**Kick-off: six-axis industrial robot arm with a brushing and gauging head**

We supply builders of fabrication cells. They want one floor-mounted arm that cleans weld seams with a rotary brush and then measures the coating. They also fit their own tools to it. Plan for 1,500 a year.

**Work**
- 60 kg payload, tool included, at 2.05 m reach to the wrist centre. Load on the last three axes: 200, 200 and 105 N m.
- 150 degrees/s on the three main axes and 220 on the three wrist axes, all moving together.
- Stations stand all round the arm, so no dead sector. It must also fold back over its own base.
- With hoses and cables fitted, forearm and tool must still roll 100 degrees each way. The wrist bends 100 degrees each way.
- Repeatability 0.1 mm.
- Brush: 80 mm, M14 thread, at least 5 N m at 800 rpm. Gauge: 30 mm body, 24 V, air plunger. Air at 6 bar, also to blow the seam clean.

**Site**
- At most 500 kg with the head, on 600 x 800 mm of floor, held by M16 anchors.
- Brushing dust and hosing down: IP65.

**Interfaces**
- Tool face ISO 9409-1-100-6-M8.
- Our existing cabinet: six 400 V servo drives, 24 V brake supply, axis angles by RS-485. One power cable with a size 10 B connector and one 12-pole M23 signal cable. Tool services connect separately.

**Safety and service**
- ISO 10218-1. The main axes need mechanical stops that hold at full speed and load. Each axis must be movable by hand with the drives dead.
- The arm must know its position after a power cut, without homing.

**Cost**
- Works cost of 17,000 euros with the head, without the cabinet.

Processes and suppliers are open.

## Design

**What the load asks of each axis**

1. The wrist's 200 N m is 60 kg with its centre 340 mm from the wrist centre (60 x 9.81 x 0.34). I size every axis for that load.
   - Shoulder: 60 x 9.81 x 2.216 m = 1,300 N m. The links add about 1,700 (estimate), so 3,000 in all.
   - Elbow: 60 x 9.81 x 1.316 m = 775 N m, plus about 420 for the links (estimate), so 1,195.

2. The link lengths are 175 mm forward to the shoulder, 900 to the elbow, a rise of 175, and 960 to the wrist. Stretched out: 175 + 900 + √(960² + 175²) = 2,051 mm.

**Drives between torque and speed**

3. The shoulder gets a 5 kW motor with 24 N m continuous at standstill and up to 4,500 rpm. Torque asks for a ratio of at least 3,000 / (24 x 0.85) = 147. A speed of 150 degrees/s allows at most 180. I take a cycloidal reducer of 153, which gives 3,121 N m rated and 7,150 peak. The elbow's 10 N m motor needs at least 141 and gets 145, which gives 1,225 rated.

4. The base axis carries no gravity load. The same 5 kW motor drives a hollow reducer through a 22:86 gear pair, 136 in all, for 1,960 N m rated and 5,850 peak. The three bought reducers bring their own main bearings and output seals.

**Where the elbow and wrist motors sit**

5. A parallelogram would keep the elbow motor at the shoulder. Its rods reach dead centre within 180 degrees of elbow travel, and folding back over the base takes more. The motor therefore sits on the elbow axis, which turns 255 degrees.

6. Motors 5 and 6 in the wrist would save the long shafts. They weigh 4.6 kg each and would move about 0.9 m outward: 9.2 x 9.81 x 0.9 = 81 N m. The elbow has only 30 to spare. All three 1.6 kW wrist motors therefore stand side by side in the elbow housing.

7. The lower arm is a closed hollow casting on one side of the centre plane. At rest the payload twists it with up to 589 N x 0.50 m = 295 N m, when the wrist bends sideways, and a closed section is stiff against that. A second cheek would need another bearing.

**Three motions through one forearm**

8. Axis 4 turns the iron tube through three spur stages, 73:1. Two concentric shafts inside the tube drive axes 5 and 6. In the wrist each has a 35:41 pair and a two-start hypoid pinion on a 43-tooth wheel. Axis 6 adds a pair of mitre gears. Cost decides here: I expect two more bought precision reducers to lose to gears cut on the same machines as the rest.

| Axis | Needed, N m | Rated / peak |
|---|---|---|
| 4 | 200 | 280 / 775 |
| 5 | 200 | 240 / 570 |
| 6 | 105 | 155 / 420 |

9. The tube is about 106 mm outside and 92 inside where it slims behind the middle. The payload bends it there with 515 N m. At a section modulus of 50,600 mm³ that is 10 MPa, so stiffness and casting set the 7 mm wall.

10. Shims set the lapped hypoid and mitre meshes and preload the taper roller bearings. No axis has an encoder on its output, which saves six. Repeatability therefore rests on the gears.

**A full circle that still has a stop**

11. A fixed post 15 mm wide and a 20 mm lug at 220 mm radius would block 35 / 220 rad = 9 degrees. I use a pin on a pivot that the turning frame tips from one buffer to the other. In a crash the pin bends and is replaced.

12. The shoulder stops on polyurethane blocks of 70 x 29 x 44 mm. The loaded arm brings about 2.1 kJ (estimate). Over 22 mm of crush that is 95 kN on average, or 47 MPa on the block. Smaller blocks stop the elbow.

   Forward, the elbow would land on a flat floor at about 114 degrees, and the arm on the connector box at about 130. The range therefore ends at 100. The block meets its abutment half a degree later and gives 22 / 223 rad = 5.7 degrees, so the arm stands at about 106. There the elbow's underside is still 495 - 900 x 0.279 - 135 = 109 mm above the floor. This abutment is cast onto the front of the frame's neck. The 95 kN act 36 mm beside the middle of the neck's 34 mm wall. Over about 150 mm of root that is 95,000 x 36 / 28,900 = 118 MPa, and ductile iron yields at 250 or more. But the force rises as the block is crushed. If it rises evenly it ends at twice the mean, which makes about 236 MPa, without the push of the drive. The root therefore needs more section, sized on the block's measured force curve.

**Cables, hoses and a dead cabinet**

13. Harness and hose pack rise through a 76 mm steel sleeve in axis 1, as four 25 mm bundles. A grommet in the frame grips them. At least 0.75 m of slack takes the 180 degrees, so 240 degrees/m, in cables made for 360. From there the harness of motors 3 to 6 follows the outside of the lower arm. The hose pack bows over the elbow and again beside the wrist. This slack is meant for about 120 degrees each way on axes 4 and 6.

14. A board in the base reads the motors' resolvers and counts on from a battery when the cabinet is off. A second board has six guarded buttons, one to a brake. They have a 24 V feed of their own that the stop circuit doesn't cut. If our cabinet lacks this feed, it must be added there.

**The head**

15. An 8 mm bent aluminium bracket carries a bought 750 W gear motor with the brush, and two air nozzles. A side arm holds the gauge.

**Making, at 1,500 a year**

- Base, frame, lower arm, tube and tilt housing: ductile iron, sand cast and machined. Elbow housing, nose and wrist fork: aluminium A356, to keep weight off the shoulder and elbow. This volume pays for patterns and core boxes; weldments would cost labour on every arm. The shapes need 1.5 degrees of draft and 3 mm of stock on machined faces. Windows in the lower arm carry its core.
- Gears: 16MnCr5, turned, hobbed or milled, case hardened, with ground seats.
- Long shafts, trunnions and tool flange: 42CrMo4, turned and ground.
- The base's plates, hatch and stop pin: laser-cut steel. Gaskets: die-cut sponge.
- Rear cover: moulded ABS with an even 3 mm wall.
- Bought: motors with brakes and resolvers, reducers, bearings, seals, connectors, spindle and gauge. Two motors share one type and three another, which serves the cost.

**Assembly**

1. Base: cable sleeve, measuring board and hatch, reducer 1, centre wheel.
2. Frame, stop pin with buffers, motor 1.
3. Reducer 2, motor 2, lower arm with its blocks, then the elbow housing with reducer 3 and motor 3.
4. On a bench: tube into the nose, its wheel, both long shafts, the finished wrist, layshafts, motor plate and wrist motors. This upper arm slides into the elbow housing.
5. Harness and hose pack down the sleeve, clips, covers, connector plates.
6. Leak test, oil and calibration, then the head.

Service: motors 1 to 3 come off from outside. For a wrist motor the upper arm is lifted off by its eye bolt, with its gearbox still shut.

**Check against the brief**

- Reach: met, 2,051 mm.
- Payload: to be tested. The shoulder uses about 3,000 of 3,121 N m and the elbow 1,195 of 1,225, with estimated link masses, which the model's must replace before release.
- Wrist loads: met for each axis alone, see the table; missed when the full loads of axes 5 and 6 act together. The torque of axis 6 reacts on the drive of axis 5. With the payload's centre off to the worse side that drive carries 200 + 105 = 305 N m, against 240 rated and 570 at peak, so such loads need a reduced duty. Axis 5 needs gears rated for 305 N m and, to keep the shared 4.8 N m motor, a ratio of at least 305 / (4.8 x 0.69) = 92 instead of 73, which still allows 280 degrees/s; each kilo this adds at the wrist takes about 10 of the elbow's spare 30 N m.
- Speed: met by the ratios, 175 degrees/s on axes 1 to 3, 250 on 4 and 5, 360 on 6; not shown under full load. Lifting the stretched arm at 150 degrees/s takes 3,000 x 2.62 / 0.85 = 9.2 kW from a 5 kW motor, so its torque curve and heating must be checked over a work cycle. Bending the wrist also turns the drive of axis 6, whose motor allows 459 degrees/s for the two together, or 450 while the forearm rolls too. The required 220 + 220 fits; both top speeds at once don't.
- Full circle and folding back: met, ±180 degrees, and the lower arm goes back to level. Forward it goes to 100 degrees, and its stop is meant to hold it short of floor and box.
- Roll with services: to be tested; the hoses are laid out for about ±120 degrees. Bend: met, -125 to 120.
- Repeatability: to be tested as ISO 9283 counts it, in returns to a pose from the same side with the same load, also with the payload balanced about axis 4, where the play is free. When the load reverses, 0.1 mm is missed. Axis 4's last mesh has 0.05 mm of play at 79.6 mm radius, which is 0.2 mm at 340 mm. On the base axis 1 arcminute of lost motion, usual for such reducers, is 0.00029 x 2,051 = 0.6 mm. Programs must therefore approach measured points from one side. Whether that suits the cells is still to be asked of the buyer; if not, axis 4 needs a mesh with less play and the base a reducer with less lost motion.
- Brush: met, 6.8 N m at 1,000 rpm. Gauge and air: met, with a 30 mm clip, a 24 V cable and three 10 mm hoses.
- Mass: met, 438 kg with the head.
- Floor: met, about 707 x 510 mm with sockets, on six M16 anchors, whose pull in a crash is still to be calculated.
- Tool face and cabinet connectors: met, six M8 on a 100 mm circle with a 63 mm pilot, one 10 B and one 12-pole M23 socket. Axis angles by RS-485: to be tested.
- IP65: to be tested.
- Stops and the rest of ISO 10218-1: to be tested, the stops at full speed. First come the shoulder's stronger forward abutment and a sum of the energy that the base's pin and the elbow's blocks can take. Pin, buffer or blocks are renewed after a crash.
- Hand release and position after a power cut: provided, to be tested.
- Cost: not costed; parts and hours have to be priced against the 17,000 euros. Shared motors, sand castings, own wrist gears and no output encoders serve it.

**Open points**

The model that follows doesn't have these yet, and they hold up its release:
- the stronger drive of axis 5
- the stronger forward abutment of the shoulder

design.py (build123d, millimetres) builds the pieces and their assembly, and ends with product, the parts list, where each made piece names the folder of its shop programs. Its other words: bodies: what moves as one, the first standing still; joins: how the copies of a body hold; joints: a tree, each at 0 in the pose drawn; stops: copies that meet at the end of a range; couples: gears, screws, belts and cables; cables: drawn only; order: each copy with the way it comes from, and how far; show: about six seconds of the product at work; stands: false if it is held, hung or bolted down; mounted: what a wall, door or bench holds; carries: the load of its use; yearly: how many are made in a year; spec: the ratings, loads, sizes and flows of such a product; drives: what moves each axis; tools: tool points with their payload. Part 1 of 5:

FILE: design.py
"""Six-axis industrial arm, 60 kg payload and 2.05 m reach, with a brushing and gauging head."""
import math
from bisect import bisect
from functools import cache
from itertools import accumulate, pairwise
from typing import NamedTuple

from build123d import *


# ---------------------------------------------------------------- kinds of sizes
class Holes(NamedTuple):
    """Like holes, entered from a side; spots are the two other coordinates."""
    side: str
    at: float
    spots: list
    d: float
    depth: float
    thread: float = 0  # tapped length; d is then the thread's size
    seat: tuple = ()  # spot face or counterbore above the mouth: diameter, height
    reamed: bool = False


class Bore(NamedTuple):
    """A stepped seat with a lead-in: (diameter, depth) for each step."""
    side: str
    at: float
    spots: list
    steps: list
    seat: tuple = ()  # the face round it: diameter, height


class Pocket(NamedTuple):
    side: str
    at: float
    spots: list
    size: tuple
    corner: float
    depth: float
    turn: float = 0


class Round(NamedTuple):
    """A turned shape along z: (diameter, where it ends) for each step, outside and inside."""
    start: float
    outside: list
    inside: list = ()
    lead: tuple = ()  # the cone that leads a seal's lip on: at which edge, how deep, how long


class Teeth(NamedTuple):
    module: float
    count: int
    start: float
    end: float
    set_to: float | None = None  # the backlash of a mesh that is set at assembly, or of a spline

    @property
    def tip(self):
        return self.module * (self.count + 2)

    @property
    def thinned(self):
        """What comes off each tooth: half the mesh's backlash."""
        return (BACKLASH * self.module if self.set_to is None else self.set_to) / 2


class Gear(NamedTuple):
    teeth: Teeth
    blank: Round
    key: tuple = ()


class Bundle(NamedTuple):
    """Cables that run together: where they pass the grommet over axis 1, their diameters, and where each lies in the bundle."""
    at: tuple
    sizes: tuple
    lanes: list


class Motor(NamedTuple):
    square: float
    length: float
    flange: float
    spigot: float
    circle: float
    screw: int
    shaft: float
    shaft_length: float
    key: tuple


PITCH = {3: 0.5, 4: 0.7, 5: 0.8, 6: 1, 8: 1.25, 10: 1.5, 12: 1.75, 14: 2, 16: 2, 24: 3}
CLEARANCE = {3: 3.4, 4: 4.5, 5: 5.5, 6: 6.6, 8: 9, 10: 11, 12: 13.5, 16: 17.5}
HEAD = {3: 5.5, 4: 7, 5: 8.5, 6: 10, 8: 13, 10: 16, 12: 18, 16: 24}  # ISO 4762
SOCKET = {3: 2.5, 4: 3, 5: 4, 6: 5, 8: 6, 10: 8, 12: 10, 16: 14, 24: 19}
CENTRE = [(0, 0)]


def polar(r, angle, centre=(0, 0)):
    return centre[0] + r * math.cos(math.radians(angle)), centre[1] + r * math.sin(math.radians(angle))


def ring(d, count, first=0, step=None, centre=(0, 0)):
    return [polar(d / 2, first + k * (step or 360 / count), centre) for k in range(count)]


def about(centre, spots):
    return [(centre[0] + u, centre[1] + v) for u, v in spots]


def grid(us, vs):
    return [(u, v) for u in us for v in vs]


def box(x0, x1, y0, y1, r=0):
    return [(x, y, r) if r else (x, y) for x, y in ((x0, y0), (x1, y0), (x1, y1), (x0, y1))]


def radial_face(angle, aside, radius, width, centre=(0, 0)):
    """The inner and the outer corner of a stop's face, which lies so far beside a radius, anticlockwise."""
    return [(*polar(aside, angle + 90, polar(radius + s * width / 2, angle, centre)), 4) for s in (-1, 1)]


def sector(ends, radius, width, centre=(0, 0)):
    """The outline of a cast stop between two such faces, each given by its angle and how far it lies beside it."""
    first, last = (radial_face(*end, radius, width, centre) for end in ends)
    middle = sum(angle + math.degrees(aside / radius) for angle, aside in ends) / 2
    inner, outer = ((*polar(radius + s * width / 2, middle, centre), 30) for s in (-1, 1))
    return [*first, outer, *last[::-1], inner]


def tapped(side, at, spots, size, length, depth=0, seat=()):
    return Holes(side, at, spots, size, depth or length + 3 * PITCH[size], length, seat)


def clear(side, at, spots, size, depth, sunk=0):
    return Holes(side, at, spots, CLEARANCE[size], depth, seat=(HEAD[size] + (2 if size > 8 else 1), sunk) if sunk else ())


def gear(teeth, bore, key, hub=None, inside=None):
    """A keyed spur gear; hub: diameter, start, end."""
    d, start, end = hub or (0, teeth.start, teeth.end)
    outside = [(d, teeth.start)] * (start < teeth.start) + [(teeth.tip, teeth.end)] + [(d, end)] * (end > teeth.end)
    return Gear(teeth, Round(start, outside, inside or [(bore, end)]), key)


def housed(bearing, interference):
    """The seat of an outer ring: diameter, depth."""
    return bearing[1] - interference, bearing[2]


def dowelled(side, at, spots, d, depth):
    """What a pair of dowels slides into, in a face across x: a reamed hole, and a slot as wide that points at it."""
    (y0, z0), (y1, z1) = spots
    turn = math.degrees(math.atan2(z1 - z0, y1 - y0)) * (1 if side == "+X" else -1)
    return Holes(side, at, spots[:1], d, depth, reamed=True), Pocket(side, at, spots[1:], (d + DOWEL_ROOM, d), d / 2, depth, turn)


def keyseat(key, d, *middles):
    width, _, length, sunk = key
    return Pocket("+X", d / 2, [(0, z) for z in middles], (width, length), width / 2, sunk)


# ---------------------------------------------------------------- skeleton
SHOULDER = (175, 495)  # axis 2: ahead of axis 1, above the floor
LOWER_ARM, ELBOW_RISE, FOREARM, WRIST = 900, 175, 960, 135
POSE = {1: 0, 2: -10, 3: 12.5, 4: -54, 5: -9, 6: 54}
RANGE = {1: (-180, 180), 2: (-90, 100), 3: (-180, 75), 4: (-400, 400), 5: (-125, 120), 6: (-400, 400)}
SPEED = {1: 175, 2: 175, 3: 175, 4: 250, 5: 250, 6: 360}
DRAFT_ANGLE, STOCK, LEAD_IN, EDGE = 1.5, 3, 0.8, 0.5
DRAFT = math.tan(math.radians(DRAFT_ANGLE))
PLAY, BACKLASH = 0.04, 0.04  # on a pilot; of a mesh on fixed centres, as a share of the module
LAPPED = 0.01  # backlash of the last meshes of axes 5 and 6: lapped in pairs, then set by shims
MATCHED = 0.05  # of the last mesh of axis 4, on fixed centres: the bores take 0.015 of it, run-out 0.01, the cold nose 0.01
TIGHT, SEAT, SNUG = 0.03, 0.02, 0.01  # interference: gears, roller bearings (m6, N7), ball bearings (k5, M7)
CLOSURE = 0.02  # comes off the journal (f5) of a needle bearing whose ring is pressed into aluminium, and closes there
DOWEL_ROOM = 2  # along the slot for the second dowel of a pair

# ---------------------------------------------------------------- bought drives
# Keys to DIN 6885: width, height, length, depth in the shaft
KEY_14, KEY_20, KEY_TUBE = (5, 5, 8, 3), (6, 6, 28, 3.5), (5, 3, 10, 1.8)
KEY_ROOM = 0.3
MAIN_MOTOR = Motor(150, 320, 14, 130, 165, 10, 28, 42, (8, 7, 32, 4))
ELBOW_MOTOR = Motor(130, 235, 12, 110, 145, 8, 22, 55, (6, 6, 36, 3.5))
WRIST_MOTOR = Motor(80, 200, 9, 70, 90, 5, 14, 30, (5, 5, 20, 3))
SHAFT_SHOULDER, SHAFT_STEP = 4, 6  # the shafts are k6; a pinion is screwed up against a shoulder so far from the flange, and so much thicker
END_WASHERS = {"Main": (10.5, 35, 4), "Wrist": (5.3, 18, 1.5), "Pinion": (8.4, 28, 5)}  # bore, outside, thickness
PLUGS, MOTOR_LID = (24, 18), 14  # the power and the resolver plug; the end cover
REDUCER_RATIO, REDUCER_TORQUE = {1: 34.86, 2: 153, 3: 145}, {1: 1960, 2: 3136, 3: 1225}
# Bearings and lip seals (DIN 3760): bore, outside, width
B6001, B6005 = (12, 28, 8), (25, 47, 12)
B32205, B32906 = (25, 52, 19.25), (30, 47, 12)
CONE_32205 = (*B32205[:2], 18)  # ISO 355: this inner ring is narrower than its bearing
B32905, B32910, B32918, B32920 = (25, 42, 12), (50, 72, 15), (90, 125, 23), (100, 140, 25)
THRUST, NEEDLE = (90, 120, 4), (26, 34, 16)
NK12, RNA4901, NK20 = (12, 19, 16), (16, 24, 13), (20, 28, 16)  # the layshafts' needle bearings
AS0619, AS1024, AS1528 = (6, 18.9, 1), (10, 23.9, 1), (15, 27.9, 1)  # and their thrust washers
SHIM = 0.5  # nominal; each is chosen at assembly, to preload taper roller bearings or to set a mesh
SLEEVE_SEAL, TUBE_SEAL, TILT_SEAL, FLANGE_SEAL = (85, 105, 10), (110, 140, 12), (115, 130, 7), (60, 75, 8)
NOSE_SEAL, WRIST_SEAL, INNER_SEAL = (28, 52, 7), (28, 42, 7), (16, 22, 3)  # on the long shafts: they part the nose's oil from the wrist's

# ---------------------------------------------------------------- base
BASE_R, BASE_TOP, BASE_REAR, BASE_FRONT, BASE_WALL = 205, 165, -396, 278, 8
BASE_BELLY, BOX_HALF, BOX_TOP, FOOT_TOP, DECK, SILL, LOW_SILL = 2, 152, 160, 30, 75, 28, 16
FEET = (0, 125, -125)
FLOOR_HOLES = Holes("+Z", FOOT_TOP, [polar(253, a + s) for a in FEET for s in (-8, 8)], 18.5, FOOT_TOP, seat=(32, 4))  # M16
GUIDE_SEATS = Bore("-Z", 0, [FLOOR_HOLES.spots[2], FLOOR_HOLES.spots[5]], [(25, 10)])  # for the floor's guide sleeves
BASE_SEAT = Bore("+Z", DECK, CENTRE, [(130, 4), (110, 10)], (240, 4))
DECK_HUB, DECK_THICK = 100, 29  # radius and thickness under the reducer; the screws end inside it, clear of the cables
HAUNCH_ABOVE, HAUNCH_BELOW = 145, 165  # the radii to which it tapers out
CARRIER_1_TAPS = tapped("+Z", DECK, ring(176, 9), 16, DECK_THICK, DECK_THICK)
CARRIER_RINGS = {"Inner": 140, "Outer": 208}  # bores of two O-rings in the seat, to either side of these screws
SEAL_WASHER = (16.7, 24, 1.5)  # under their heads, which lie in the oil
BASE_DRAINS = Holes("+Z", DECK, ring(330, 4, 45), 8.5, DECK)
DRAIN_PILLAR = 26  # each drain runs to the floor in a pillar, past the room of the electrics
BASE_EARTH_TAP = tapped("+Z", SILL, [(-300, 71)], 6, 11)
COVER_RECESS = Pocket("-Z", 0, [(-158, 0)], (440, 156), 14, 10)
COVER_TAPS = tapped("-Z", COVER_RECESS.depth, grid((-364, -158, 48), (-66, 66)), 6, 10)
HATCH_AT, HATCH_SIZE, HATCH_WINDOW, HATCH_HOLES = (-275, 0), (264, 128), (220, 100), grid((-122, 0, 122), (-57, 57))  # opens with axis 1 at 90
HATCH_RECESS = Pocket("+Z", BOX_TOP, [HATCH_AT], (HATCH_SIZE[1] + 4, HATCH_SIZE[0] + 4), 10, 4)
HATCH_TAPS = tapped("+Z", BOX_TOP - HATCH_RECESS.depth, about(HATCH_AT, [spot[::-1] for spot in HATCH_HOLES]), 6, 10)
BASE_CLIP_TAPS = tapped("+Z", SILL, grid((-238,), (-64, 64)), 6, 10)
PLATE_TAPS = tapped("-X", BASE_REAR, grid((-131, 131), (18, 78)) + grid((0,), (16, 82)), 6, 10)
BASE_WINDOW = box(-354, 40, -55, 55, 16)
PLATE_WINDOW = [(-122, 20, 4), (-26, 20, 4), (-14, 25, 4), (120, 25, 8), (120, 74, 8), (-14, 74, 4), (-26, 79, 4), (-122, 79, 4)]
# The stop of axis 1. A long pin stands on a low pivot between two buffers. In a crash it bends round the far one, stays in the way of the frame's lug
# until the arm stands, and is then renewed
STOP_FACE, STOP_PIVOT, STOP_SWING = 212, 80, 18.5
STOP_PAD = Pocket("+X", STOP_FACE + 8, [(0, 111)], (200, 120), 12, 8)
STOP_SPIGOT_SEAT = Holes("+X", STOP_FACE, [(0, STOP_PIVOT)], 25, 12.5, reamed=True)  # the bush's spigot takes the blow
STOP_PIVOT_TAP = tapped("+X", STOP_FACE, [(0, STOP_PIVOT)], 12, 39, 39)
STOP_RIB, STOP_RIB_TOP = box(172, BASE_R, -26, 26, 6), 146  # in the well, behind the pivot
BUFFER, BUFFER_STUD, BUFFER_ALONG = (36, 20), 24, 47  # head, thread, and how far up the pin's flank it bears
STOP_PIN_EYE, STOP_PIN_LENGTH, STOP_PIN_TAPER, STOP_PIN_THICK = 27, 104, 7, 15  # the eye's radius; from the pivot; degrees a side
STOP_PIN_FLANK = [(STOP_PIN_EYE / math.cos(math.radians(STOP_PIN_TAPER)) - v * math.tan(math.radians(STOP_PIN_TAPER)), v, r)
                  for v, r in ((-STOP_PIN_EYE, STOP_PIN_EYE - 2), (STOP_PIN_LENGTH, 2))]
STOP_BUSH = Round(-12, [(STOP_SPIGOT_SEAT.d - PLAY, 0), (32, STOP_PIN_THICK + 1), (42, 20)], [(13, 20)])
BASE_BUFFER_AT = polar(STOP_PIN_EYE + BUFFER[0] / 2, STOP_PIN_TAPER - STOP_SWING, polar(BUFFER_ALONG, 90 + STOP_PIN_TAPER - STOP_SWING, (0, STOP_PIVOT)))
BASE_BUFFER_TAPS = tapped("+X", STOP_FACE, [(s * BASE_BUFFER_AT[0], BASE_BUFFER_AT[1]) for s in (-1, 1)], BUFFER_STUD, 36, 36)
CABLE_SLEEVE = Round(0, [(110 - 4 * PLAY, 6), (87.7, 12), (84, 15.4), (87.7, 21), (84, 146), (SLEEVE_SEAL[0], 169)], [(76, 169)], (169, 2.5, 6))
SLEEVE_PIN_SEAT = Holes("+Z", DECK - BASE_SEAT.steps[1][1], [(49, 0)], 4, 8, reamed=True)  # the pin holds the sleeve against its seal's drag
SLEEVE_PIN_HOLE = clear("-Z", 0, SLEEVE_PIN_SEAT.spots, 4, 6)
BUNDLE = 25  # the harness and the hose pack go through the sleeve in two bundles each
BUNDLES = {  # the harness has each motor's power and resolver cable, and last the lower arm's earth lead
    "short": Bundle((0, 20), (11, 5, 11, 5), [(-5.5, 0), (0, -6), (5.5, 0), (0, 6)]),
    "long": Bundle((20, 0), (10, 5, 7, 5, 7, 5, 7, 5, 3), [(-5.5, 3), (-7.5, -4.5), (-1, -4.5), (4.5, -7.5), (7.5, -2), (2, 1), (2, 7.5), (7.5, 4.5), (0.5, -9.5)]),
    "rear": Bundle((-20, 0), (10, 10, 10), ring(12, 3)), "front": Bundle((0, -20), (7, 12, 10), ring(12, 3, -30))}
GROMMET, GROMMET_SQUEEZE = 10, 2  # thickness, oversize
GROMMET_SEAT, GROMMET_AT, GROMMET_BRIM = 72, 237, (84, 4)  # in the frame, which roofs the sleeve and its seal
GROMMET_HOLES = {name: about(at, [(1.2 * u, 1.2 * v) for u, v in lanes]) for name, (at, _, lanes) in BUNDLES.items()}  # one to a cable; the squeeze shuts them
GROMMET_SLIT = 1  # the elbow's grommet goes round the finished harness, and closes as it is pushed in

SHEET, COVER_SHEET = 2.5, 4  # the plates and the hatch; the long cover under the base
GASKET, GASKET_FITTED = 2, 1.3  # soft closed-cell CR sponge (ASTM D1056 2C1): as cut, and at the screws
STANDOFF, STANDOFF_HOLE, BOARD = 12, 4.2, 1.6
MEASURING_BOARD, MEASURING_AT, MEASURING_HOLES = (136, 88), (-36, 0), grid((-63, 0, 63), (-39, 39))
BRAKE_BOARD, BRAKE_AT, BRAKE_HOLES = (84, 46), (-74, 49.5), grid((-37.5, 37.5), (-18.5, 18.5))
BUTTONS, BUTTON_HOLE, BUTTON_HEIGHT = grid((-20, 0, 20), (-9, 9)), 10, 7.4
BUTTON_GUARD, FINGER_HOLE = (88, 50), 14  # the buttons lie 5 deep in it
POWER_AT, POWER_CUTOUT, POWER_HOLES = (66, 49.5), (70, 35), grid((-41.5, 41.5), (-16, 16))  # Han 10 B panel housing
SIGNAL_AT, SIGNAL_CUTOUT, SIGNAL_HOLES = (-6, 49.5), 20.4, grid((-10, 10), (-10, 10))  # M23 flange socket
SOCKET_TAIL, BACK_SHELL = (20, 12), Round(0, [(22, 28), (18, 32), (21, 42)], [(20, 12), (17, 26), (12, 42)])  # M20 x 1; the shell ends in a cable gland
RESOLVER_HEADERS, LINK_HEADER, BATTERY_HEADER = grid((14, 48), (26, 0, -26)), (-60, -6), (-16, -36)
BRAKE_HEADERS = grid((-31.5, 31.5), (0,))
BATTERY, BATTERY_AT, BATTERY_HOLES = (56, 48, 16), (74, 0), grid((0,), (-31, 31))
EARTH_AT, EARTH_HOLE = (14, 31), 4
TOOTHED_WASHER = (6.4, 11, 0.7)
# The tool's connections, on a plate of their own in the side of the box: spindle, encoder, gauge and air
SIDE_PLATE_AT, SIDE_PLATE, SIDE_WINDOW = (-280, 56), (126, 94), (92, 62)
TOOL_SOCKETS, AIR_UNIONS, SIDE_PLATE_HOLES = grid((0, -28, 28), (15,)), grid((22, 0, -22), (-15,)), grid((-55, 0, 55), (-39, 39))
SIDE_PAD = Pocket("-Y", -BOX_HALF - 8, [SIDE_PLATE_AT], (150, 120), 12, 8)
SIDE_PLATE_TAPS = tapped("-Y", -BOX_HALF, about(SIDE_PLATE_AT, SIDE_PLATE_HOLES), 6, 11, 11)

# ---------------------------------------------------------------- frame
FRAME_UNDER, FRAME_SEAT, GEAR_ROOF, FRAME_TOP, FRAME_R = 168, 175, 218, 250, 198
DRUM_R, DRUM_NEAR, DRUM_FAR, DRUM_WALL = 200, -35, 70, 10
NECK = [(60, 215), (196, 180), (258, 212, 40), (350, 402), SHOULDER, (58, 345)]
TOP_LUG = [(240, 600), (240, 708, 10), (325, 708, 12), (358, 560)]
MOTOR_LUG = [(-218, 0), (-216, 62, 20), (-158, 172, 20), (-100, 168), (-40, 0), (-140, -90)]
MOTOR_1_ANGLE, MOTOR_1_FACE, MOTOR_2_FACE = 150, 243, 92
PINION_1 = gear(Teeth(2.5, 22, 0, 24), MAIN_MOTOR.shaft, MAIN_MOTOR.key, (44, 0, 47), [(36, 8), (MAIN_MOTOR.shaft, 47)])
CENTRE_WHEEL = Gear(Teeth(2.5, 86, 0, 22), Round(0, [(220, 22)], [(96, 9), (190, 22)]))
CENTRE_WHEEL_AT, CENTRE_WHEEL_HOLES = 193, clear("+Z", 9, ring(113, 6), 6, 9)
MOTOR_1_AT = polar(2.5 * (22 + 86) / 2, MOTOR_1_ANGLE)
FRAME_BORE = Bore("-Z", FRAME_SEAT, CENTRE, [(285, 14)], (349, FRAME_SEAT - FRAME_UNDER))
SLEEVE_SEAL_BORE = Bore("-Z", GEAR_ROOF + 1, CENTRE, [SLEEVE_SEAL[1:]], (112, 2))
FRAME_ARCS = ((215, 8), (50, 4))  # first angle, screws at 15 degrees
FRAME_HOLES = clear("+Z", 212, [s for first, count in FRAME_ARCS for s in ring(320, count, first, 15)], 12, 212 - FRAME_SEAT, 5)
MOTOR_1_BORE = Bore("+Z", MOTOR_1_FACE, [MOTOR_1_AT], [(MAIN_MOTOR.spigot, 5), (66, 53)], (90, 8))
MOTOR_1_SEAT = Pocket("+Z", MOTOR_1_FACE + 8, CENTRE, (158, 158), 40, 8)  # it is turned as the motor is
MOTOR_1_TAPS = tapped("+Z", MOTOR_1_FACE, ring(MAIN_MOTOR.circle, 4, MOTOR_1_ANGLE + 45, centre=MOTOR_1_AT), 10, 18, 20.5)
FRAME_PLUGS = tapped("+Z", FRAME_TOP - 2, [(-90, -80), (70, -95), (40, 118)], 10, 17, FRAME_TOP - 2 - GEAR_ROOF)
FRAME_CLIP_TAPS = tapped("+Z", FRAME_TOP - 5, [(15, -122), (-15, 125)], 6, 10, seat=(20, 4))
FRAME_PACK_TAPS = tapped("-Y", -231, grid((-36, 104), (203,)), 6, 12)  # on two posts, for the hose pack
STOP_LUG = [(box(-236, -185, FRAME_UNDER - STOCK, 212, 4), 10),  # it tips the stop pin, and is milled with the underside; outlines and half widths
            ([(-207, FRAME_UNDER + 1, 3), (-180, FRAME_UNDER + 1, 3), (-180, 213, 3), (-237, 213, 4), (-237, 188, 4), (-207, 188, 3)], 26)]
DRUM_BORE = Bore("-Y", -12, [SHOULDER], [(300, 30)], (370, 26))
DRUM_CIRCLE = ring(332, 16, 11.25)
DRUM_TAPS = tapped("-Y", DRUM_BORE.at, about(SHOULDER, DRUM_CIRCLE), 12, 17)
MOTOR_2_BORE = Bore("+Y", MOTOR_2_FACE, [SHOULDER], [(MAIN_MOTOR.spigot, 5)], (220, 4))
MOTOR_2_TAPS = tapped("+Y", MOTOR_2_FACE, ring(MAIN_MOTOR.circle, 4, 45, centre=SHOULDER), 10, 18)
DRUM_PLUGS = tapped("+Y", DRUM_FAR, ring(300, 2, 90, centre=SHOULDER), 10, 12, 12, (14, 4))
# The stops of axis 2. A lug on the lower arm has a block of hard polyurethane (70 Shore D) at each end, which meets a cast abutment on the frame
# half a degree past the range. It takes the loaded arm's 2.1 kJ in half its length, and is renewed after such a blow
STOP_RADIUS, STOP_Y, LUG_ANGLES, SHOULDER_DAMPER = 223, (-66, -37), (78, 108), (70, 29, 44)
OVERRUN = 0.5  # degrees past the range, where a damper meets
# The forward abutment stands out from the neck: it holds the arm by 107 degrees, and the elbow would land on the floor at 114
ABUTMENT_BACKS = [[(398, 318, 12), (250, 236, 8), (270, 318, 6)], [(-42, 337, 12), (58, 316, 20), (70, 294, 6), (104, 298, 6), (104, 318, 4), (52, 346, 60)]]
FRAME_TOOLING = Holes("-Y", DRUM_NEAR, [(295, 685), (110, 277), (238, 270)], 8.5, 90)  # for lifting and clamping

# ---------------------------------------------------------------- lower arm
ARM_PARTING, ARM_WALL = -143, 7
# z, rear, front, outer face, inner face, fullness outside and inside
ARM_ROWS = [(0, -145, 145, -159, -66, 8, 7), (110, -135, 139, -186, -66, 5, 6), (220, -124, 136, -206, -72, 3.4, 5),
            (390, -121, 136, -218, -102, 2.9, 5), (540, -120, 130, -220, -124, 2.9, 5), (700, -116, 117, -213, -127, 3.2, 5),
            (820, -109, 110, -199, -127, 5, 6), (900, -106, 106, -190, -127, 9, 7)]
ELBOW_HUB = (0, LOWER_ARM)
HUB_2_BORE = Bore("+Y", -62, CENTRE, [(180, 6)], (270, 3.5))
HUB_3_BORE = Bore("+Y", -124, [ELBOW_HUB], [(90, 6)], (160, 3.5))
HUB_2_CIRCLE = ring(230, 15, 179, 13) + ring(230, 4, 70.5, 13)
HUB_3_CIRCLE = ring(124, 10, 9, 18) + ring(124, 2, 261, 18)
HUB_2_HOLES = clear("-Y", -98, HUB_2_CIRCLE, 12, 36, 4)
HUB_3_HOLES = clear("-Y", -152, about(ELBOW_HUB, HUB_3_CIRCLE), 10, 28, 4)
HUB_2_ARC, HUB_3_ARC = ((99, 131), (171, 369)), ((48, 88), (-3, 183))  # radii, angles
OUTER_WINDOWS = [box(-63, 63, 80, 137, 27), box(-45, 45, 826, 876, 23)]
INNER_WINDOWS = [box(-42, 42, 270, 380, 30), box(-42, 42, 560, 670, 30)]  # they carry the core
HUB_VENTS = [Holes("-Y", -160, [(0, -78)], 16, 14), Holes("-Y", -191, [(0, 930)], 16, 14)]
ARM_BOSSES = [tapped("-Y", y, [spot], 8, 16, 16) for y, spot in ((-206, (-53, 217)), (-207, (53, 217)), (-223, (40, 519)), (-211, (12, 752)))]
CLAMP_BOSSES = [tapped("-Y", y, [spot], 6, 16, 16) for y, spot in ((-201, (24, 156)), (-209, (10, 784)))]
LUG_FACES = [Plane.XZ.offset(-sum(STOP_Y) / 2).location * Rot(0, 0, angle) * Pos(STOP_RADIUS, 0) * Rot(s * 90, 0, 0) for angle, s in zip(LUG_ANGLES, (1, -1))]
LUG_SEAT = Pocket("+Z", 5, CENTRE, (SHOULDER_DAMPER[0] + 16, SHOULDER_DAMPER[1] + 1), 1, 5)
SHOULDER_DAMPER_HOLES = clear("+Z", 10, grid((-22, 22), (0,)), 6, 10, SHOULDER_DAMPER[2] - 10)
LUG_TAPS = tapped("+Z", 0, SHOULDER_DAMPER_HOLES.spots, 6, 12)
LUG_RIBS, LUG_RIB = (196, 238), (9, -120)  # across the arm, behind the lug: heights; thickness and edge
ARM_EARTH_TAP = tapped("-Y", HUB_2_HOLES.at, [(0, 129)], 6, 11, seat=(12, 4))  # behind the lower window
SPACER = (8.4, 12, 20)  # steel sleeves under the frame's clips

# ---------------------------------------------------------------- elbow housing and nose; x along axis 4, from above axis 3
AXIS_3 = (0, -ELBOW_RISE)
HOUSING_REAR, HOUSING_FRONT, NOSE_REAR, NOSE_FRONT = -112, 158, 178, 325
JOINT_FACE = (116, -128, 155, 60)  # half width, bottom, top, corner
HOUSING_ROWS = [(HOUSING_REAR, 101, -92, 92, 30), (-98, 103, -108, 122, 32), (-82, 105, -116, 146, 34), (-56, 106, -120, 156, 34),
                (60, 107, -122, 157, 36), (118, 108, -125, 156, 44), (143, 114, -127, 155, 56), (HOUSING_FRONT, *JOINT_FACE)]
MOTOR_ROOM_ROWS = [(-100, 94, -74, 102, 24), (-78, 97, -74, 138, 26), (-54, 98, -74, 148, 26), (60, 99, -74, 149, 28),
                   (104, 99, -75, 148, 32), (120, 99, -92, 146, 38), (132, 98, -98, 144, 44)]
FRONT_WINDOW, REAR_WINDOW = box(-90.5, 90.5, -72, 100, 12), box(-68, 68, -54, 62, 18)
BARREL_R, BARREL_FAR, BARREL_WALL, BARREL_ROOF = 135, 125, 9, -84
CABLE_WAYS = [(44, 100, 140, "X", (84, -196)), (44, -135, -55, "Z", (-68, 62))]  # diameter, from, to, axis, place
BARREL_BORE = Bore("-Y", -106, [AXIS_3], [(182, 23)], (280, 20))
BARREL_CIRCLE = ring(222, 16, 11.25)
BARREL_TAPS = tapped("-Y", BARREL_BORE.at, about(AXIS_3, BARREL_CIRCLE), 8, 17, 19.5)
MOTOR_3_BORE = Bore("+Y", 30, [AXIS_3], [(ELBOW_MOTOR.spigot, 5)], (176, 4))
MOTOR_3_TAPS = tapped("+Y", MOTOR_3_BORE.at, ring(ELBOW_MOTOR.circle, 4, 45, centre=AXIS_3), 8, 15)
BARREL_PLUGS = tapped("+Y", 32, [polar(100, a, AXIS_3) for a in (0, 270)], 10, 14, 28, (14, 2))
SIDE_BOSSES = [tapped(side, y, [(-36, 99), (87, 99), (-36, 22)], 8, 18, 18) for side, y in (("-Y", -110), ("+Y", 110))]
SIDE_PANEL, PANEL_FACE = [(-96, -66, 10), (124, -66, 6), (124, 120, 14), (-66, 120, 14), (-96, 36, 60)], 108.5  # the flat field round the bosses
SIDE_LEDGE, LEDGE_FACE = box(108, 134, -14, -6, 3.5), 115
# The stops of axis 3. A shoulder on the housing and a rib on the lower arm each back a block of hard polyurethane; the bare end of one meets the block
# of the other
ELBOW_STOP_RADIUS, ELBOW_STOP_Y, SHOULDER_TOP, RIB_TOP, ELBOW_DAMPER = 160, (-126, -109.5), -124.5, -111, (48, 40, 16)
SHOULDER_END, RIB_END = 43, 293  # about axis 3: the faces that the blocks lie against
SHOULDER_ENDS, RIB_ENDS = ([[(meets, ELBOW_DAMPER[1] - spare), (end, spare)], [(end, -8), (end, ELBOW_DAMPER[1] - 4)]] for meets, end, spare in (  # then the pad under the block
    (RIB_END + RANGE[3][1] + OVERRUN - 360, SHOULDER_END, 1), (SHOULDER_END - RANGE[3][0] + OVERRUN, RIB_END, 0.4)))
ELBOW_DAMPER_HOLES = clear("+Z", 9, grid((-13, 13), (8.5 - ELBOW_DAMPER[1] / 2,)), 6, 9, ELBOW_DAMPER[2] - 9)
ELBOW_DAMPER_TAPS, RIB_TAPS = (
    tapped(side, y, [polar(v + ELBOW_DAMPER[1] / 2, angle + 90, polar(ELBOW_STOP_RADIUS + u, angle, centre)) for u, v in ELBOW_DAMPER_HOLES.spots], 6, 15, depth)
    for side, y, angle, centre, depth in (("-Y", ELBOW_STOP_Y[1], SHOULDER_END, AXIS_3, 18), ("+Y", ELBOW_STOP_Y[0], RIB_END, ELBOW_HUB, 15)))
REAR_TAPS = tapped("-X", HOUSING_REAR, grid((-81, 81), (-48, 56)) + grid((0,), (-66, 74)), 5, 12, 12)
REAR_FLANGE, REAR_DOME, REAR_CROWN = (-91, 91, -76, 84, 34), (-71, 71, -57, 65, 22), (-66, 66, -54, 38, 22)
REAR_DEPTH, REAR_WALL = 37, 3
NOSE_CIRCLE = [(s * y, z) for y, z in ((90, 116), (100, 58), (100, -50), (54, -107)) for s in (-1, 1)]
NOSE_DOWELS = [(-103, 5), (103, 5)]
HOUSING_TAPS = tapped("+X", HOUSING_FRONT, NOSE_CIRCLE, 10, 21, 24)
HOUSING_DOWEL_HOLE, HOUSING_DOWEL_SLOT = dowelled("+X", HOUSING_FRONT, NOSE_DOWELS, 8, 11)
NOSE_ROWS = [(NOSE_REAR, *JOINT_FACE), (202, 114, -124, 152, 64), (227, 106, -112, 138, 74), (248, 97, -100, 118, 80),
             (274, 89, -90, 98, 83), (300, 85.5, -86, 87, 84), (NOSE_FRONT, 84, -84, 84, 84)]
NOSE_HOLES, NOSE_WASHER = Holes("+X", 193, NOSE_CIRCLE, CLEARANCE[10], 193 - NOSE_REAR, seat=(21, 3)), (10.5, 20, 2)
PLATE_CIRCLE = grid((-97, 97), (88,)) + grid((-80, 80), (-82,))  # the motor plate's own screws keep the gearbox shut off the arm
NOSE_PLATE_TAPS = tapped("-X", NOSE_REAR, PLATE_CIRCLE, 6, 14)
NOSE_DOWEL_HOLES = Holes("-X", NOSE_REAR, NOSE_DOWELS, 8, 10, reamed=True)
BRACKET_FACE, BRACKET_Y, BRACKET_Z, BRACKET_LIP = 268, (-38, 6), (-96, -180), 70
BRACKET_TAPS = tapped("+X", BRACKET_FACE, grid((-27, -5), (-104,)), 6, 12)
BRACKET_CLIP_AT = (-16, -163)
EYE_TAP = tapped("+Z", 100, [(290, 0)], 10, 20, 23, (26, 6))  # lifts the upper arm alone
NOSE_PLUGS = [tapped("+Z", 151, [(192, 28)], 10, 12, 12, (14, 5)), tapped("-Z", -121, [(192, 24)], 10, 12, 42, (14, 7))]

# ---------------------------------------------------------------- gears of axes 4, 5 and 6 in the nose
FIRST_PLANE, SECOND_PLANE, TUBE_WHEEL_AT, TUBE_END, GEAR_FLOOR = 180, 194, 211, 234, 247
LAYSHAFT_AT = NOSE_REAR - B6001[2]
LAY_WHEEL = gear(Teeth(1.25, 73, 0, 9), 14, KEY_14)
LAYSHAFT_1 = Gear(Teeth(1.25, 17, 22, 40), Round(-7.5, [(NK12[0] - CLOSURE, 9), (14 + TIGHT, 19), (17.5, 22), (23.75, 40), (16, 77), (12 - PLAY / 4, 85)]))
LAY_SPLINE = (30.5, 26.4)  # major and minor diameter: the second lay wheel is pressed onto the flanks of layshaft 2's own teeth, their tips turned down
LAYSHAFT_2 = Gear(Teeth(1.75, 17, 24, 75, MATCHED), Round(-3.8, [(RNA4901[0] - CLOSURE, 9.5), (17.5, 24), (LAY_SPLINE[0] - 0.5, 39), (33.25, 75), (NK20[0] - CLOSURE, 92.8)]))
SPLINED_WHEEL = gear(LAY_WHEEL.teeth._replace(end=15), LAY_SPLINE[1], ())
LAYSHAFT_KEYSEAT = keyseat(KEY_14, 14 + TIGHT, 14)
TUBE_WHEEL_WEB, TUBE_WHEEL_HUB = TUBE_END - TUBE_WHEEL_AT, GEAR_FLOOR - SHIM - TUBE_WHEEL_AT
TUBE_WHEEL = Gear(Teeth(1.75, 91, 0, 32, MATCHED),  # its bores are ground after hardening, while it is held by pins in its tooth gaps
                  Round(0, [(162.75, 32), (102, TUBE_WHEEL_HUB)], [housed(B6005, SNUG), (40, TUBE_WHEEL_WEB), (90, TUBE_WHEEL_HUB)]))
TUBE_WHEEL_CIRCLE = ring(72, 12)  # two dowels and ten screws
TUBE_WHEEL_DOWELS = Holes("-Z", 0, TUBE_WHEEL_CIRCLE[::6], 8 + PLAY, TUBE_WHEEL_WEB)  # ground to D7: the pilot alone centres the wheel, and the dowels back up the screws' grip
TUBE_WHEEL_HOLES = clear("-Z", 9, TUBE_WHEEL_CIRCLE[1:6] + TUBE_WHEEL_CIRCLE[7:], 8, TUBE_WHEEL_WEB - 9, 9)
PINION_PLANES = {k: plane - 0.5 - HOUSING_FRONT for k, plane in ((4, FIRST_PLANE), (5, SECOND_PLANE), (6, FIRST_PLANE))}  # from the motors' flanges
WASHER_SEAT = WRIST_MOTOR.shaft_length + 0.5
PINION_4, PINION_5, PINION_6 = (gear(Teeth(1.25, count, 0, 10), 14, KEY_14, (25, SHAFT_SHOULDER - plane, 10), [(14, WASHER_SEAT - plane), (19, 10)])
                                for count, plane in zip((23, 23, 27), PINION_PLANES.values()))
INPUT_WHEEL_5 = gear(Teeth(1.25, 67, 0, 9), 25 + SNUG - TIGHT, KEY_TUBE, (31.5, 0, TUBE_WHEEL_AT - SECOND_PLANE))
INPUT_WHEEL_6 = gear(Teeth(1.25, 63, 0, 9), 14, KEY_14)
LAY_RADIUS, LAY_SPAN = 1.75 * (17 + 91) / 2, 1.25 * (17 + 73) / 2
LAYSHAFTS = [(s * LAY_SPAN / 2, math.sqrt(LAY_RADIUS ** 2 - LAY_SPAN ** 2 / 4)) for s in (-1, 1)]
WRIST_MOTORS = {4: polar(1.25 * (23 + 73) / 2, -35.5, LAYSHAFTS[0]), 5: polar(1.25 * (23 + 67) / 2, 210), 6: polar(1.25 * (27 + 63) / 2, 330)}
PLATE_THICK = NOSE_REAR - HOUSING_FRONT
PLATE_MOTOR_BORES = [Bore("-X", HOUSING_FRONT, [WRIST_MOTORS[k] for k in axes], [(WRIST_MOTOR.spigot, 4), (d, PLATE_THICK)]) for axes, d in (((4, 5), 33), ((6,), 38))]
PLATE_MOTOR_TAPS = tapped("-X", HOUSING_FRONT, [s for at in WRIST_MOTORS.values() for s in ring(WRIST_MOTOR.circle, 4, 45, centre=at)], 5, 8)
FLOAT = 0.5  # the inner shaft's end play: its bearings slide into the fork and the motor plate, and the floors of these seats hold it
# The needles run on the layshafts' hardened journals. Layshaft 2 has 0.4 of end play between two thrust washers, which lie under its bearings;
# layshaft 1 slides into its ball bearing (g6), and has 0.5 between that and one such washer
PLATE_BEARING_BORES = [Bore("+X", NOSE_REAR, [spot], [seat])
                       for spot, seat in zip(LAYSHAFTS + CENTRE, ((NK12[1] - 2 * SEAT, NK12[2] + AS0619[2]), housed(RNA4901, 2 * SEAT), (B6001[1], B6001[2] + FLOAT)))]
PLATE_SEAL, PLATE_GROOVE = [(-93, -90, 88), (93, -90, 88), (83, 145.5, 54), (-83, 145.5, 54)], (3, 1.6)  # the O-ring's way; width and depth
PLATE_HOLES = clear("+X", NOSE_REAR, NOSE_CIRCLE, 10, PLATE_THICK)
PLATE_SCREW_HOLES = clear("-X", HOUSING_FRONT + 7, PLATE_CIRCLE, 6, PLATE_THICK - 7, 7)
PLATE_DOWEL_HOLE, PLATE_DOWEL_SLOT = dowelled("+X", NOSE_REAR, NOSE_DOWELS, 8, PLATE_THICK)
NOSE_LAY_BORES = [Bore("-X", GEAR_FLOOR, [spot], steps, (34, 2)) for spot, steps in zip(LAYSHAFTS, ([housed(B6001, SNUG), (23, 9)], [(NK20[1] - 2 * SEAT, NK20[2] + AS1528[2])]))]
LAY_BOSS, LAY_BOSS_END = 50, 272  # on top of the nose, round these seats
NOSE_REAR_BORE = Bore("-X", GEAR_FLOOR, CENTRE, [housed(B32918, 2 * SEAT)], (130, 2))
NOSE_FRONT_BORE = Bore("+X", NOSE_FRONT, CENTRE, [(B32920[1] - 2 * SEAT, B32920[2] + TUBE_SEAL[2])])

# ---------------------------------------------------------------- forearm tube
TUBE_NECK, TUBE_FRONT = 327, 762
WRIST_FACE, WRIST_SEAM = (91, -72, 72, 32), (4, 1)
TUBE_JOURNALS = Round(TUBE_END, [(90 + SNUG, GEAR_FLOOR), (90 + 2 * SEAT, 272), (96, 288), (100 + 2 * SEAT, 313), (110, TUBE_NECK + 1)])
TUBE_SKIN = [(83, TUBE_NECK), (82, 336, 15), (61, 378, 120), (53, 425, 250), (51, 680)]
TUBE_ROOM = [(23, TUBE_END - 40), (23, 260), (30, 268), (30, 334, 5), (64, 348, 4), (53, 380, 60), (46, 426), (44, 738, 12), (18, 738), (18, TUBE_FRONT + 40)]
FLARE_ROWS = [(680, 51, -51, 51, 51), (700, 56, -54, 54, 50), (718, 74, -63, 63, 42), (732, 89, -71, 71, 34), (742, *WRIST_FACE), (TUBE_FRONT, *WRIST_FACE)]
TUBE_TAPS = tapped("-X", TUBE_END, TUBE_WHEEL_HOLES.spots, 8, 18)
TUBE_END_DOWELS = Holes("-X", TUBE_END, TUBE_WHEEL_DOWELS.spots, 8, 13, reamed=True)
UPPER_SCREWS, LOWER_SCREWS, WRIST_DOWELS = grid((-64, 64), (45,)), grid((-13, 13), (-59,)), [(0, -59), (74, 27)]  # the lower ones go in from the wrist
WRIST_WASHER = (10.5, 18, 1.6)
WRIST_HOLES = clear("+X", TUBE_FRONT, UPPER_SCREWS, 10, 27)
WRIST_SEAT = TUBE_FRONT - WRIST_HOLES.depth
WRIST_TAPS = tapped("+X", TUBE_FRONT, LOWER_SCREWS, 10, 22.5, 25)
SCREW_POCKETS = Pocket("+Z", 73, grid((WRIST_SEAT - 25,), (-71, 71)), (50, 40), 5, 37)
TUBE_USER_TAP = tapped("-Z", -66, [(719, 0)], 8, 12, 14)
TUBE_DOWEL_HOLES = Holes("+X", TUBE_FRONT, WRIST_DOWELS, 6, 8, reamed=True)
TUBE_BORE = Bore("+X", TUBE_FRONT, CENTRE, [housed(B6005, SNUG), (WRIST_SEAL[1], B6005[2] + 2 + WRIST_SEAL[2])])
TUBE_SEAL_BORE = Bore("-X", TUBE_END, CENTRE, [(NOSE_SEAL[1], NOSE_SEAL[2] + 1)])

# ---------------------------------------------------------------- wrist; x from the wrist centre, y along axis 5
FORK_REAR, CHEEK_R, CHEEK_FACE, SLOT_HALF, SLOT_END = TUBE_FRONT - FOREARM, 90, 91, 30, -118
SPUR_SPAN, PINION_Y = 1.5 * (35 + 41) / 2, 52
HYPOID_OFFSET = math.sqrt(SPUR_SPAN ** 2 - PINION_Y ** 2)
PINIONS = {5: (PINION_Y, -HYPOID_OFFSET), 6: (-PINION_Y, -HYPOID_OFFSET)}
TUBE_RELIEFS = Bore("+X", TUBE_FRONT, list(PINIONS.values()), [(35, 19.5)])
# Each hypoid pinion runs in two taper roller bearings, face to face, and in two needle bearings next to its teeth
PINION_AT, PINION_BEARING_AT, NEEDLE_AT, FORK_WEB = -202.75, -152.5, -109, -161
PINION_CUPS = (PINION_BEARING_AT, PINION_BEARING_AT + B32205[2])
PINION_CONES = (PINION_CUPS[1] - CONE_32205[2], PINION_CUPS[1])  # they meet in the middle; the offset gear's hub clamps them against the pinion's collar
COLLAR_AT, NECK_AT, THREAD_AT, PINION_END = PINION_CONES[1] + CONE_32205[2], NEEDLE_AT + 2 * NEEDLE[2], -70, -40.5
# A bolted cap shuts each pair in; the shim under it is chosen 0.05 over the measured gap, and preloads the pair
CAP_AT, CAP_THICK, CAP_BORE = PINION_BEARING_AT - SHIM, 9.8, 40
CAP_FLANK = [(17, -37.5, 11), (19.5, -26, 5), (32, -8, 20), (32, 8, 20), (19.5, 26, 5), (17, 37.5, 11)]
CAP_HOLES = clear("+Z", 4.5, ring(62, 3, 70, 20) + ring(62, 3, 250, 20), 5, 4.5, CAP_THICK - 4.5)
CAP_TAPS = tapped("-X", CAP_AT, [spot for at in PINIONS.values() for spot in about(at, CAP_HOLES.spots)], 5, 13, 15)
CAP_POCKETS = Pocket("-X", FORK_REAR, list(PINIONS.values()), (41, 77), 14, CAP_AT - FORK_REAR)
PINION_BORES = Bore("-X", CAP_AT, CAP_POCKETS.spots,
                    [(d, x - CAP_AT) for d, x in ((B32205[1] - SNUG, PINION_CUPS[1] + B32205[2]), (44, NEEDLE_AT), (NEEDLE[1] - 2 * SEAT, NECK_AT), (28, -64))],
                    (66.5, CAP_POCKETS.depth))
CHEEK_FLOOR, CHEEK_ROOM, COVER_RING = 38.5, 150, (146, 2.5)
FORK_SHAFT_BORE = Bore("-X", FORK_WEB + 1, CENTRE, [B6001[1:], (23, 9)], (32, 2))
FORK_TAPS = tapped("-X", FORK_REAR, UPPER_SCREWS, 10, 21)
FORK_HOLES = clear("-X", FORK_REAR, LOWER_SCREWS, 10, 23)
FORK_SEAT, FORK_SEAM = FORK_REAR + FORK_HOLES.depth, -181
FORK_POCKET = Pocket("-Z", -73, [(FORK_SEAT + 40, 0)], (80, 54), 5, 23.5)
FORK_DOWEL_HOLE, FORK_DOWEL_SLOT = dowelled("-X", FORK_REAR, WRIST_DOWELS, 6, 9)
SIDES = (("+Y", 1), ("-Y", -1))
COVER_CIRCLE = ring(163, 8, 22.5)
CHEEK_BORES = [Bore(side, s * CHEEK_FACE, CENTRE, [(CHEEK_ROOM, 14)], (186, 4)) for side, s in SIDES]
CHEEK_SEAL_BORES = [Bore(side, s * CHEEK_FLOOR, CENTRE, [TILT_SEAL[1:], (124, CHEEK_FLOOR - SLOT_HALF + 1)], (136, 2)) for side, s in SIDES]
CHEEK_TAPS = [tapped(side, s * CHEEK_FACE, COVER_CIRCLE, 5, 10) for side, s in SIDES]
FORK_PLUGS = [tapped(side, s * CHEEK_FACE, [spot], 10, 15, depth) for side, s in SIDES for spot, depth in (((-172, 22), 45), ((-110.5, -25), 20))]
FORK_USER_TAP = tapped("+Z", 82, [(-175, 25)], 8, 12)
FORK_CORNER_TAPS = tapped("-Z", -68, grid((-132,), (-66, 66)), 8, 10, 12.5)
WRIST_COVER_AT = 80
WRIST_COVER = Round(-1, [(THRUST[0] - 0.2, SHIM), (140, 2.5), (CHEEK_ROOM - PLAY, 5), (COVER_RING[0], 8.4), (CHEEK_ROOM - PLAY, 11), (2 * CHEEK_R, 19)],
                    [(42 - SEAT, 11 + SHIM), (0, 17.5), (138, 19)])
WRIST_COVER_HOLES = clear("+Z", 14, COVER_CIRCLE, 5, 3, 5)
WRIST_COVER_PLUG = tapped("+Z", 17.5, CENTRE, 6, 6, 6)

# Shafts and gears inside the tube and the wrist
HOLLOW_SHAFT_AT, SPUR_5_AT, SPUR_6_AT = 191, 770, 786
HOLLOW_SHAFT = Round(0, [(25 + SNUG, 1.7), (23.9, 3), (25 + SNUG, TUBE_WHEEL_AT + B6005[2] - HOLLOW_SHAFT_AT), (NOSE_SEAL[0], 559), (25 + SNUG, 589),
                         (23.9, 590.3), (25 + SNUG, 594)], [(18, 594 - INNER_SEAL[2]), (INNER_SEAL[1], 594)])
HOLLOW_KEYSEATS = keyseat(KEY_TUBE, 25 + SNUG, 9, 581)
INNER_SHAFT = Round(0, [(12 + SNUG, 8), (14 + TIGHT, 19), (16, 616), (14 + TIGHT, 630), (12 + SNUG, 638)])
INNER_KEYSEATS = keyseat(KEY_14, 14 + TIGHT, 14, 621)
SPUR_5 = gear(Teeth(1.5, 35, 0, 10), 25 + SNUG - TIGHT, KEY_TUBE, (31.5, -8, 10))
SPUR_6 = gear(Teeth(1.5, 35, 0, 10), 14, KEY_14)
PINION_HUB, PINION_SPUR_AT = PINION_CONES[0] - PINION_AT, SPUR_5_AT - FOREARM - PINION_AT
PINION_SPUR = gear(Teeth(1.5, 41, PINION_SPUR_AT, PINION_SPUR_AT + 10), 20, KEY_20, (32, 0, PINION_HUB))
HYPOID_LEAD, HYPOID_STARTS, HYPOID_TEETH, HYPOID_FLANK = 10, 2, 43, 20  # in hypoid oil (GL-5), at 8 degrees of lead, the pair doesn't lock itself
HYPOID_PITCH, HYPOID_RATIO = HYPOID_LEAD / HYPOID_STARTS, HYPOID_TEETH / HYPOID_STARTS

THREAD_TIP, THREAD_ROOT, THREAD_GAP, PINION_NECK = 12.9, 9.6, 1.2, 19  # the neck is one full radius
HYPOID_PINION = Round(0.5, [(d, x - PINION_AT) for d, x in ((20 - PLAY / 2, PINION_CONES[0] + 0.5), (25 + SEAT, COLLAR_AT), (31, NEEDLE_AT - 1),
                                                            (NEEDLE[0] - CLOSURE, (NECK_AT + THREAD_AT) / 2), (2 * THREAD_TIP, PINION_END))])
PINION_KEYSEAT, PINION_TAP = keyseat(KEY_20, 20 - PLAY / 2, 30), tapped("-Z", 0.5, CENTRE, 8, 17)
HYPOID_BACK, HYPOID_FACE, HYPOID_ROOT, HYPOID_RIM = 75, 13, 9.6, 74
HYPOID_RELIEF = (39, 47.5, 9)  # inside the teeth: radii, floor
MITRE, MITRE_ADDENDUM, MITRE_DEDENDUM, MITRE_TOE = Teeth(4, 18, 0, 0, LAPPED), 3.2, 4, 0.62
MITRE_BACK, MITRE_HUB, MITRE_BEARING_AT = 39.5, 37, 45
MITRE_END, MITRE_BEARING_END = MITRE_BEARING_AT - SHIM, MITRE_BEARING_AT + B32906[2]
SPLINE, SPLINE_NECK = (29.6, 26.2), 25.4  # major and minor diameter; the three splines of axis 6 are pressed in, without backlash
MITRE_SPLINE, CROSS_SPLINE = Teeth(1, 28, 21.5, 34.5, 0), Teeth(1, 28, 66, 79, 0)
FLANGE_SPLINE = MITRE_SPLINE._replace(start=MITRE_SPLINE.start - WRIST, end=MITRE_SPLINE.end - WRIST)
MITRE_GEAR = Round(MITRE_BACK, [(MITRE_HUB, MITRE_END)], [(SPLINE[1], MITRE_END)])
# The cross shaft runs right through the tilt housing, with a bearing in each trunnion: it carries its mitre gear between them, and is the housing's axle toward -y
CROSS_NEEDLE_AT = 41
CROSS_SHAFT = Round(-CROSS_NEEDLE_AT - NEEDLE[2], [(NEEDLE[0], MITRE_SPLINE.start - 10), (SPLINE_NECK, MITRE_SPLINE.start), (SPLINE[0] + SEAT, MITRE_SPLINE.end),
                                                  (SPLINE_NECK, MITRE_END + 0.1), (30 + SEAT, MITRE_BEARING_END + SHIM - 0.1), (SPLINE_NECK, CROSS_SPLINE.start),
                                                  (SPLINE[0] + SEAT, CROSS_SPLINE.end), (25 + SEAT, CHEEK_FACE)])
CROSS_TAP = tapped("+Z", CHEEK_FACE, CENTRE, 10, 15)  # to draw hypoid wheel 6 on by
FLANGE_NUT = Round(0, [(36, 7)])
FLANGE_NUT_TAP, FLANGE_NUT_HOLES = tapped("+Z", 7, CENTRE, 10, 7, 7), [Holes(side, s * 18, [(0, 3.5)], 4, 6) for side, s in SIDES]  # for a hook spanner
TILT_HALF, TRUNNION_AT, TRUNNION_PILOT, WHEEL_5_SEAT = 28.5, 26, 110, 61
TRUNNION_SKIN = [(TRUNNION_PILOT - PLAY / 2, TILT_HALF), (TILT_SEAL[0] - PLAY / 2, CHEEK_FLOOR), (85, 41), (82, 46)]
TRUNNION_LEAD, TRUNNION_ROOM = (TILT_HALF, (TILT_SEAL[0] - TRUNNION_PILOT) / 2, 5.5), [(92, 29), (88, 33), (82, 35.5), (78, 37.5), (74, 39.5)]  # the cone to DIN 3760
TRUNNION = Round(TRUNNION_AT, [*TRUNNION_SKIN, (62, MITRE_BEARING_END)],
                 [*TRUNNION_ROOM, (70, 41), (41, MITRE_BEARING_AT), (B32906[1] - SEAT, MITRE_BEARING_END)], TRUNNION_LEAD)
DRIVE_TRUNNION = Round(TRUNNION_AT, [*TRUNNION_SKIN, (80, WHEEL_5_SEAT)], [*TRUNNION_ROOM, (30, CROSS_NEEDLE_AT), (NEEDLE[1] - SEAT, WHEEL_5_SEAT)], TRUNNION_LEAD)
TILT_CIRCLE, WHEEL_5_CIRCLE = ring(102, 6, 62, 17) + ring(102, 6, -62, -17), ring(62, 8, 22.5)
TRUNNION_HOLES = clear("+Z", 33, TILT_CIRCLE, 5, 33 - TRUNNION_AT, CHEEK_FLOOR - 33)
DRIVE_TRUNNION_TAPS = tapped("+Z", WHEEL_5_SEAT, WHEEL_5_CIRCLE, 8, WHEEL_5_SEAT - TRUNNION_ROOM[-1][1], WHEEL_5_SEAT - TRUNNION_ROOM[-1][1])
RACEWAY = 0  # the thrust needles run on each wheel's back: it is quenched in a press, then ground flat
WHEEL_DISC = [(89.8, RACEWAY), (2 * HYPOID_RIM, HYPOID_FACE)]
HYPOID_WHEEL_5 = Round(-16, [(25 + SEAT, -4), (30, -3.5), *WHEEL_DISC, (2 * HYPOID_RELIEF[0], HYPOID_BACK - WHEEL_5_SEAT), (NEEDLE[1] - PLAY, 17.5)])
HYPOID_WHEEL_6 = Round(-3.5, [*WHEEL_DISC, (44, 15), (MITRE_HUB, HYPOID_BACK - MITRE_BEARING_END - SHIM)], [(SPLINE[1], HYPOID_BACK - MITRE_BEARING_END - SHIM)])
HYPOID_WHEEL_HOLES = clear("-Z", 6.5, WHEEL_5_CIRCLE, 8, HYPOID_BACK - WHEEL_5_SEAT - 6.5, 10)

TILT_REAR, TILT_FRONT, TILT_BOSS, TILT_CAP = -62, 122, 123, 48
TILT_NECK = [(TILT_REAR - STOCK, -63, 44), (30, -63, 80), (104, -42), (104, 42), (30, 63, 80), (TILT_REAR - STOCK, 63, 44)]
TILT_HEAD = [(0, 82), (48, 96, 4), (62, 110, 6), (62, TILT_FRONT), (0, TILT_FRONT)]  # its back is a cone, which walls in the room for the bearing's cage
TILT_REAR_BORE = Bore("-X", TILT_REAR, CENTRE, [(TILT_CAP, 32), (B32906[1] - SEAT, MITRE_BEARING_END - TILT_REAR)])
TILT_FRONT_BORE = Bore("+X", TILT_FRONT, CENTRE, [(75, 8), (72 - SEAT, 23), (66, 26), (44, 59), (41, 66)])
TILT_SIDE_BORES = [Bore(side, s * TILT_HALF, CENTRE, [(TRUNNION_PILOT, TILT_HALF - TRUNNION_AT), (83, TILT_HALF + 0.5)], (TILT_BOSS + 6, 4)) for side, s in SIDES]
MITRE_ROOMS = [Pocket(side, s * TRUNNION_AT, [(21, 0)], (40, 79), 8, TRUNNION_AT + 0.5) for side, s in SIDES]
TILT_TAPS = [tapped(side, s * TRUNNION_AT, TILT_CIRCLE, 5, 10.5) for side, s in SIDES]
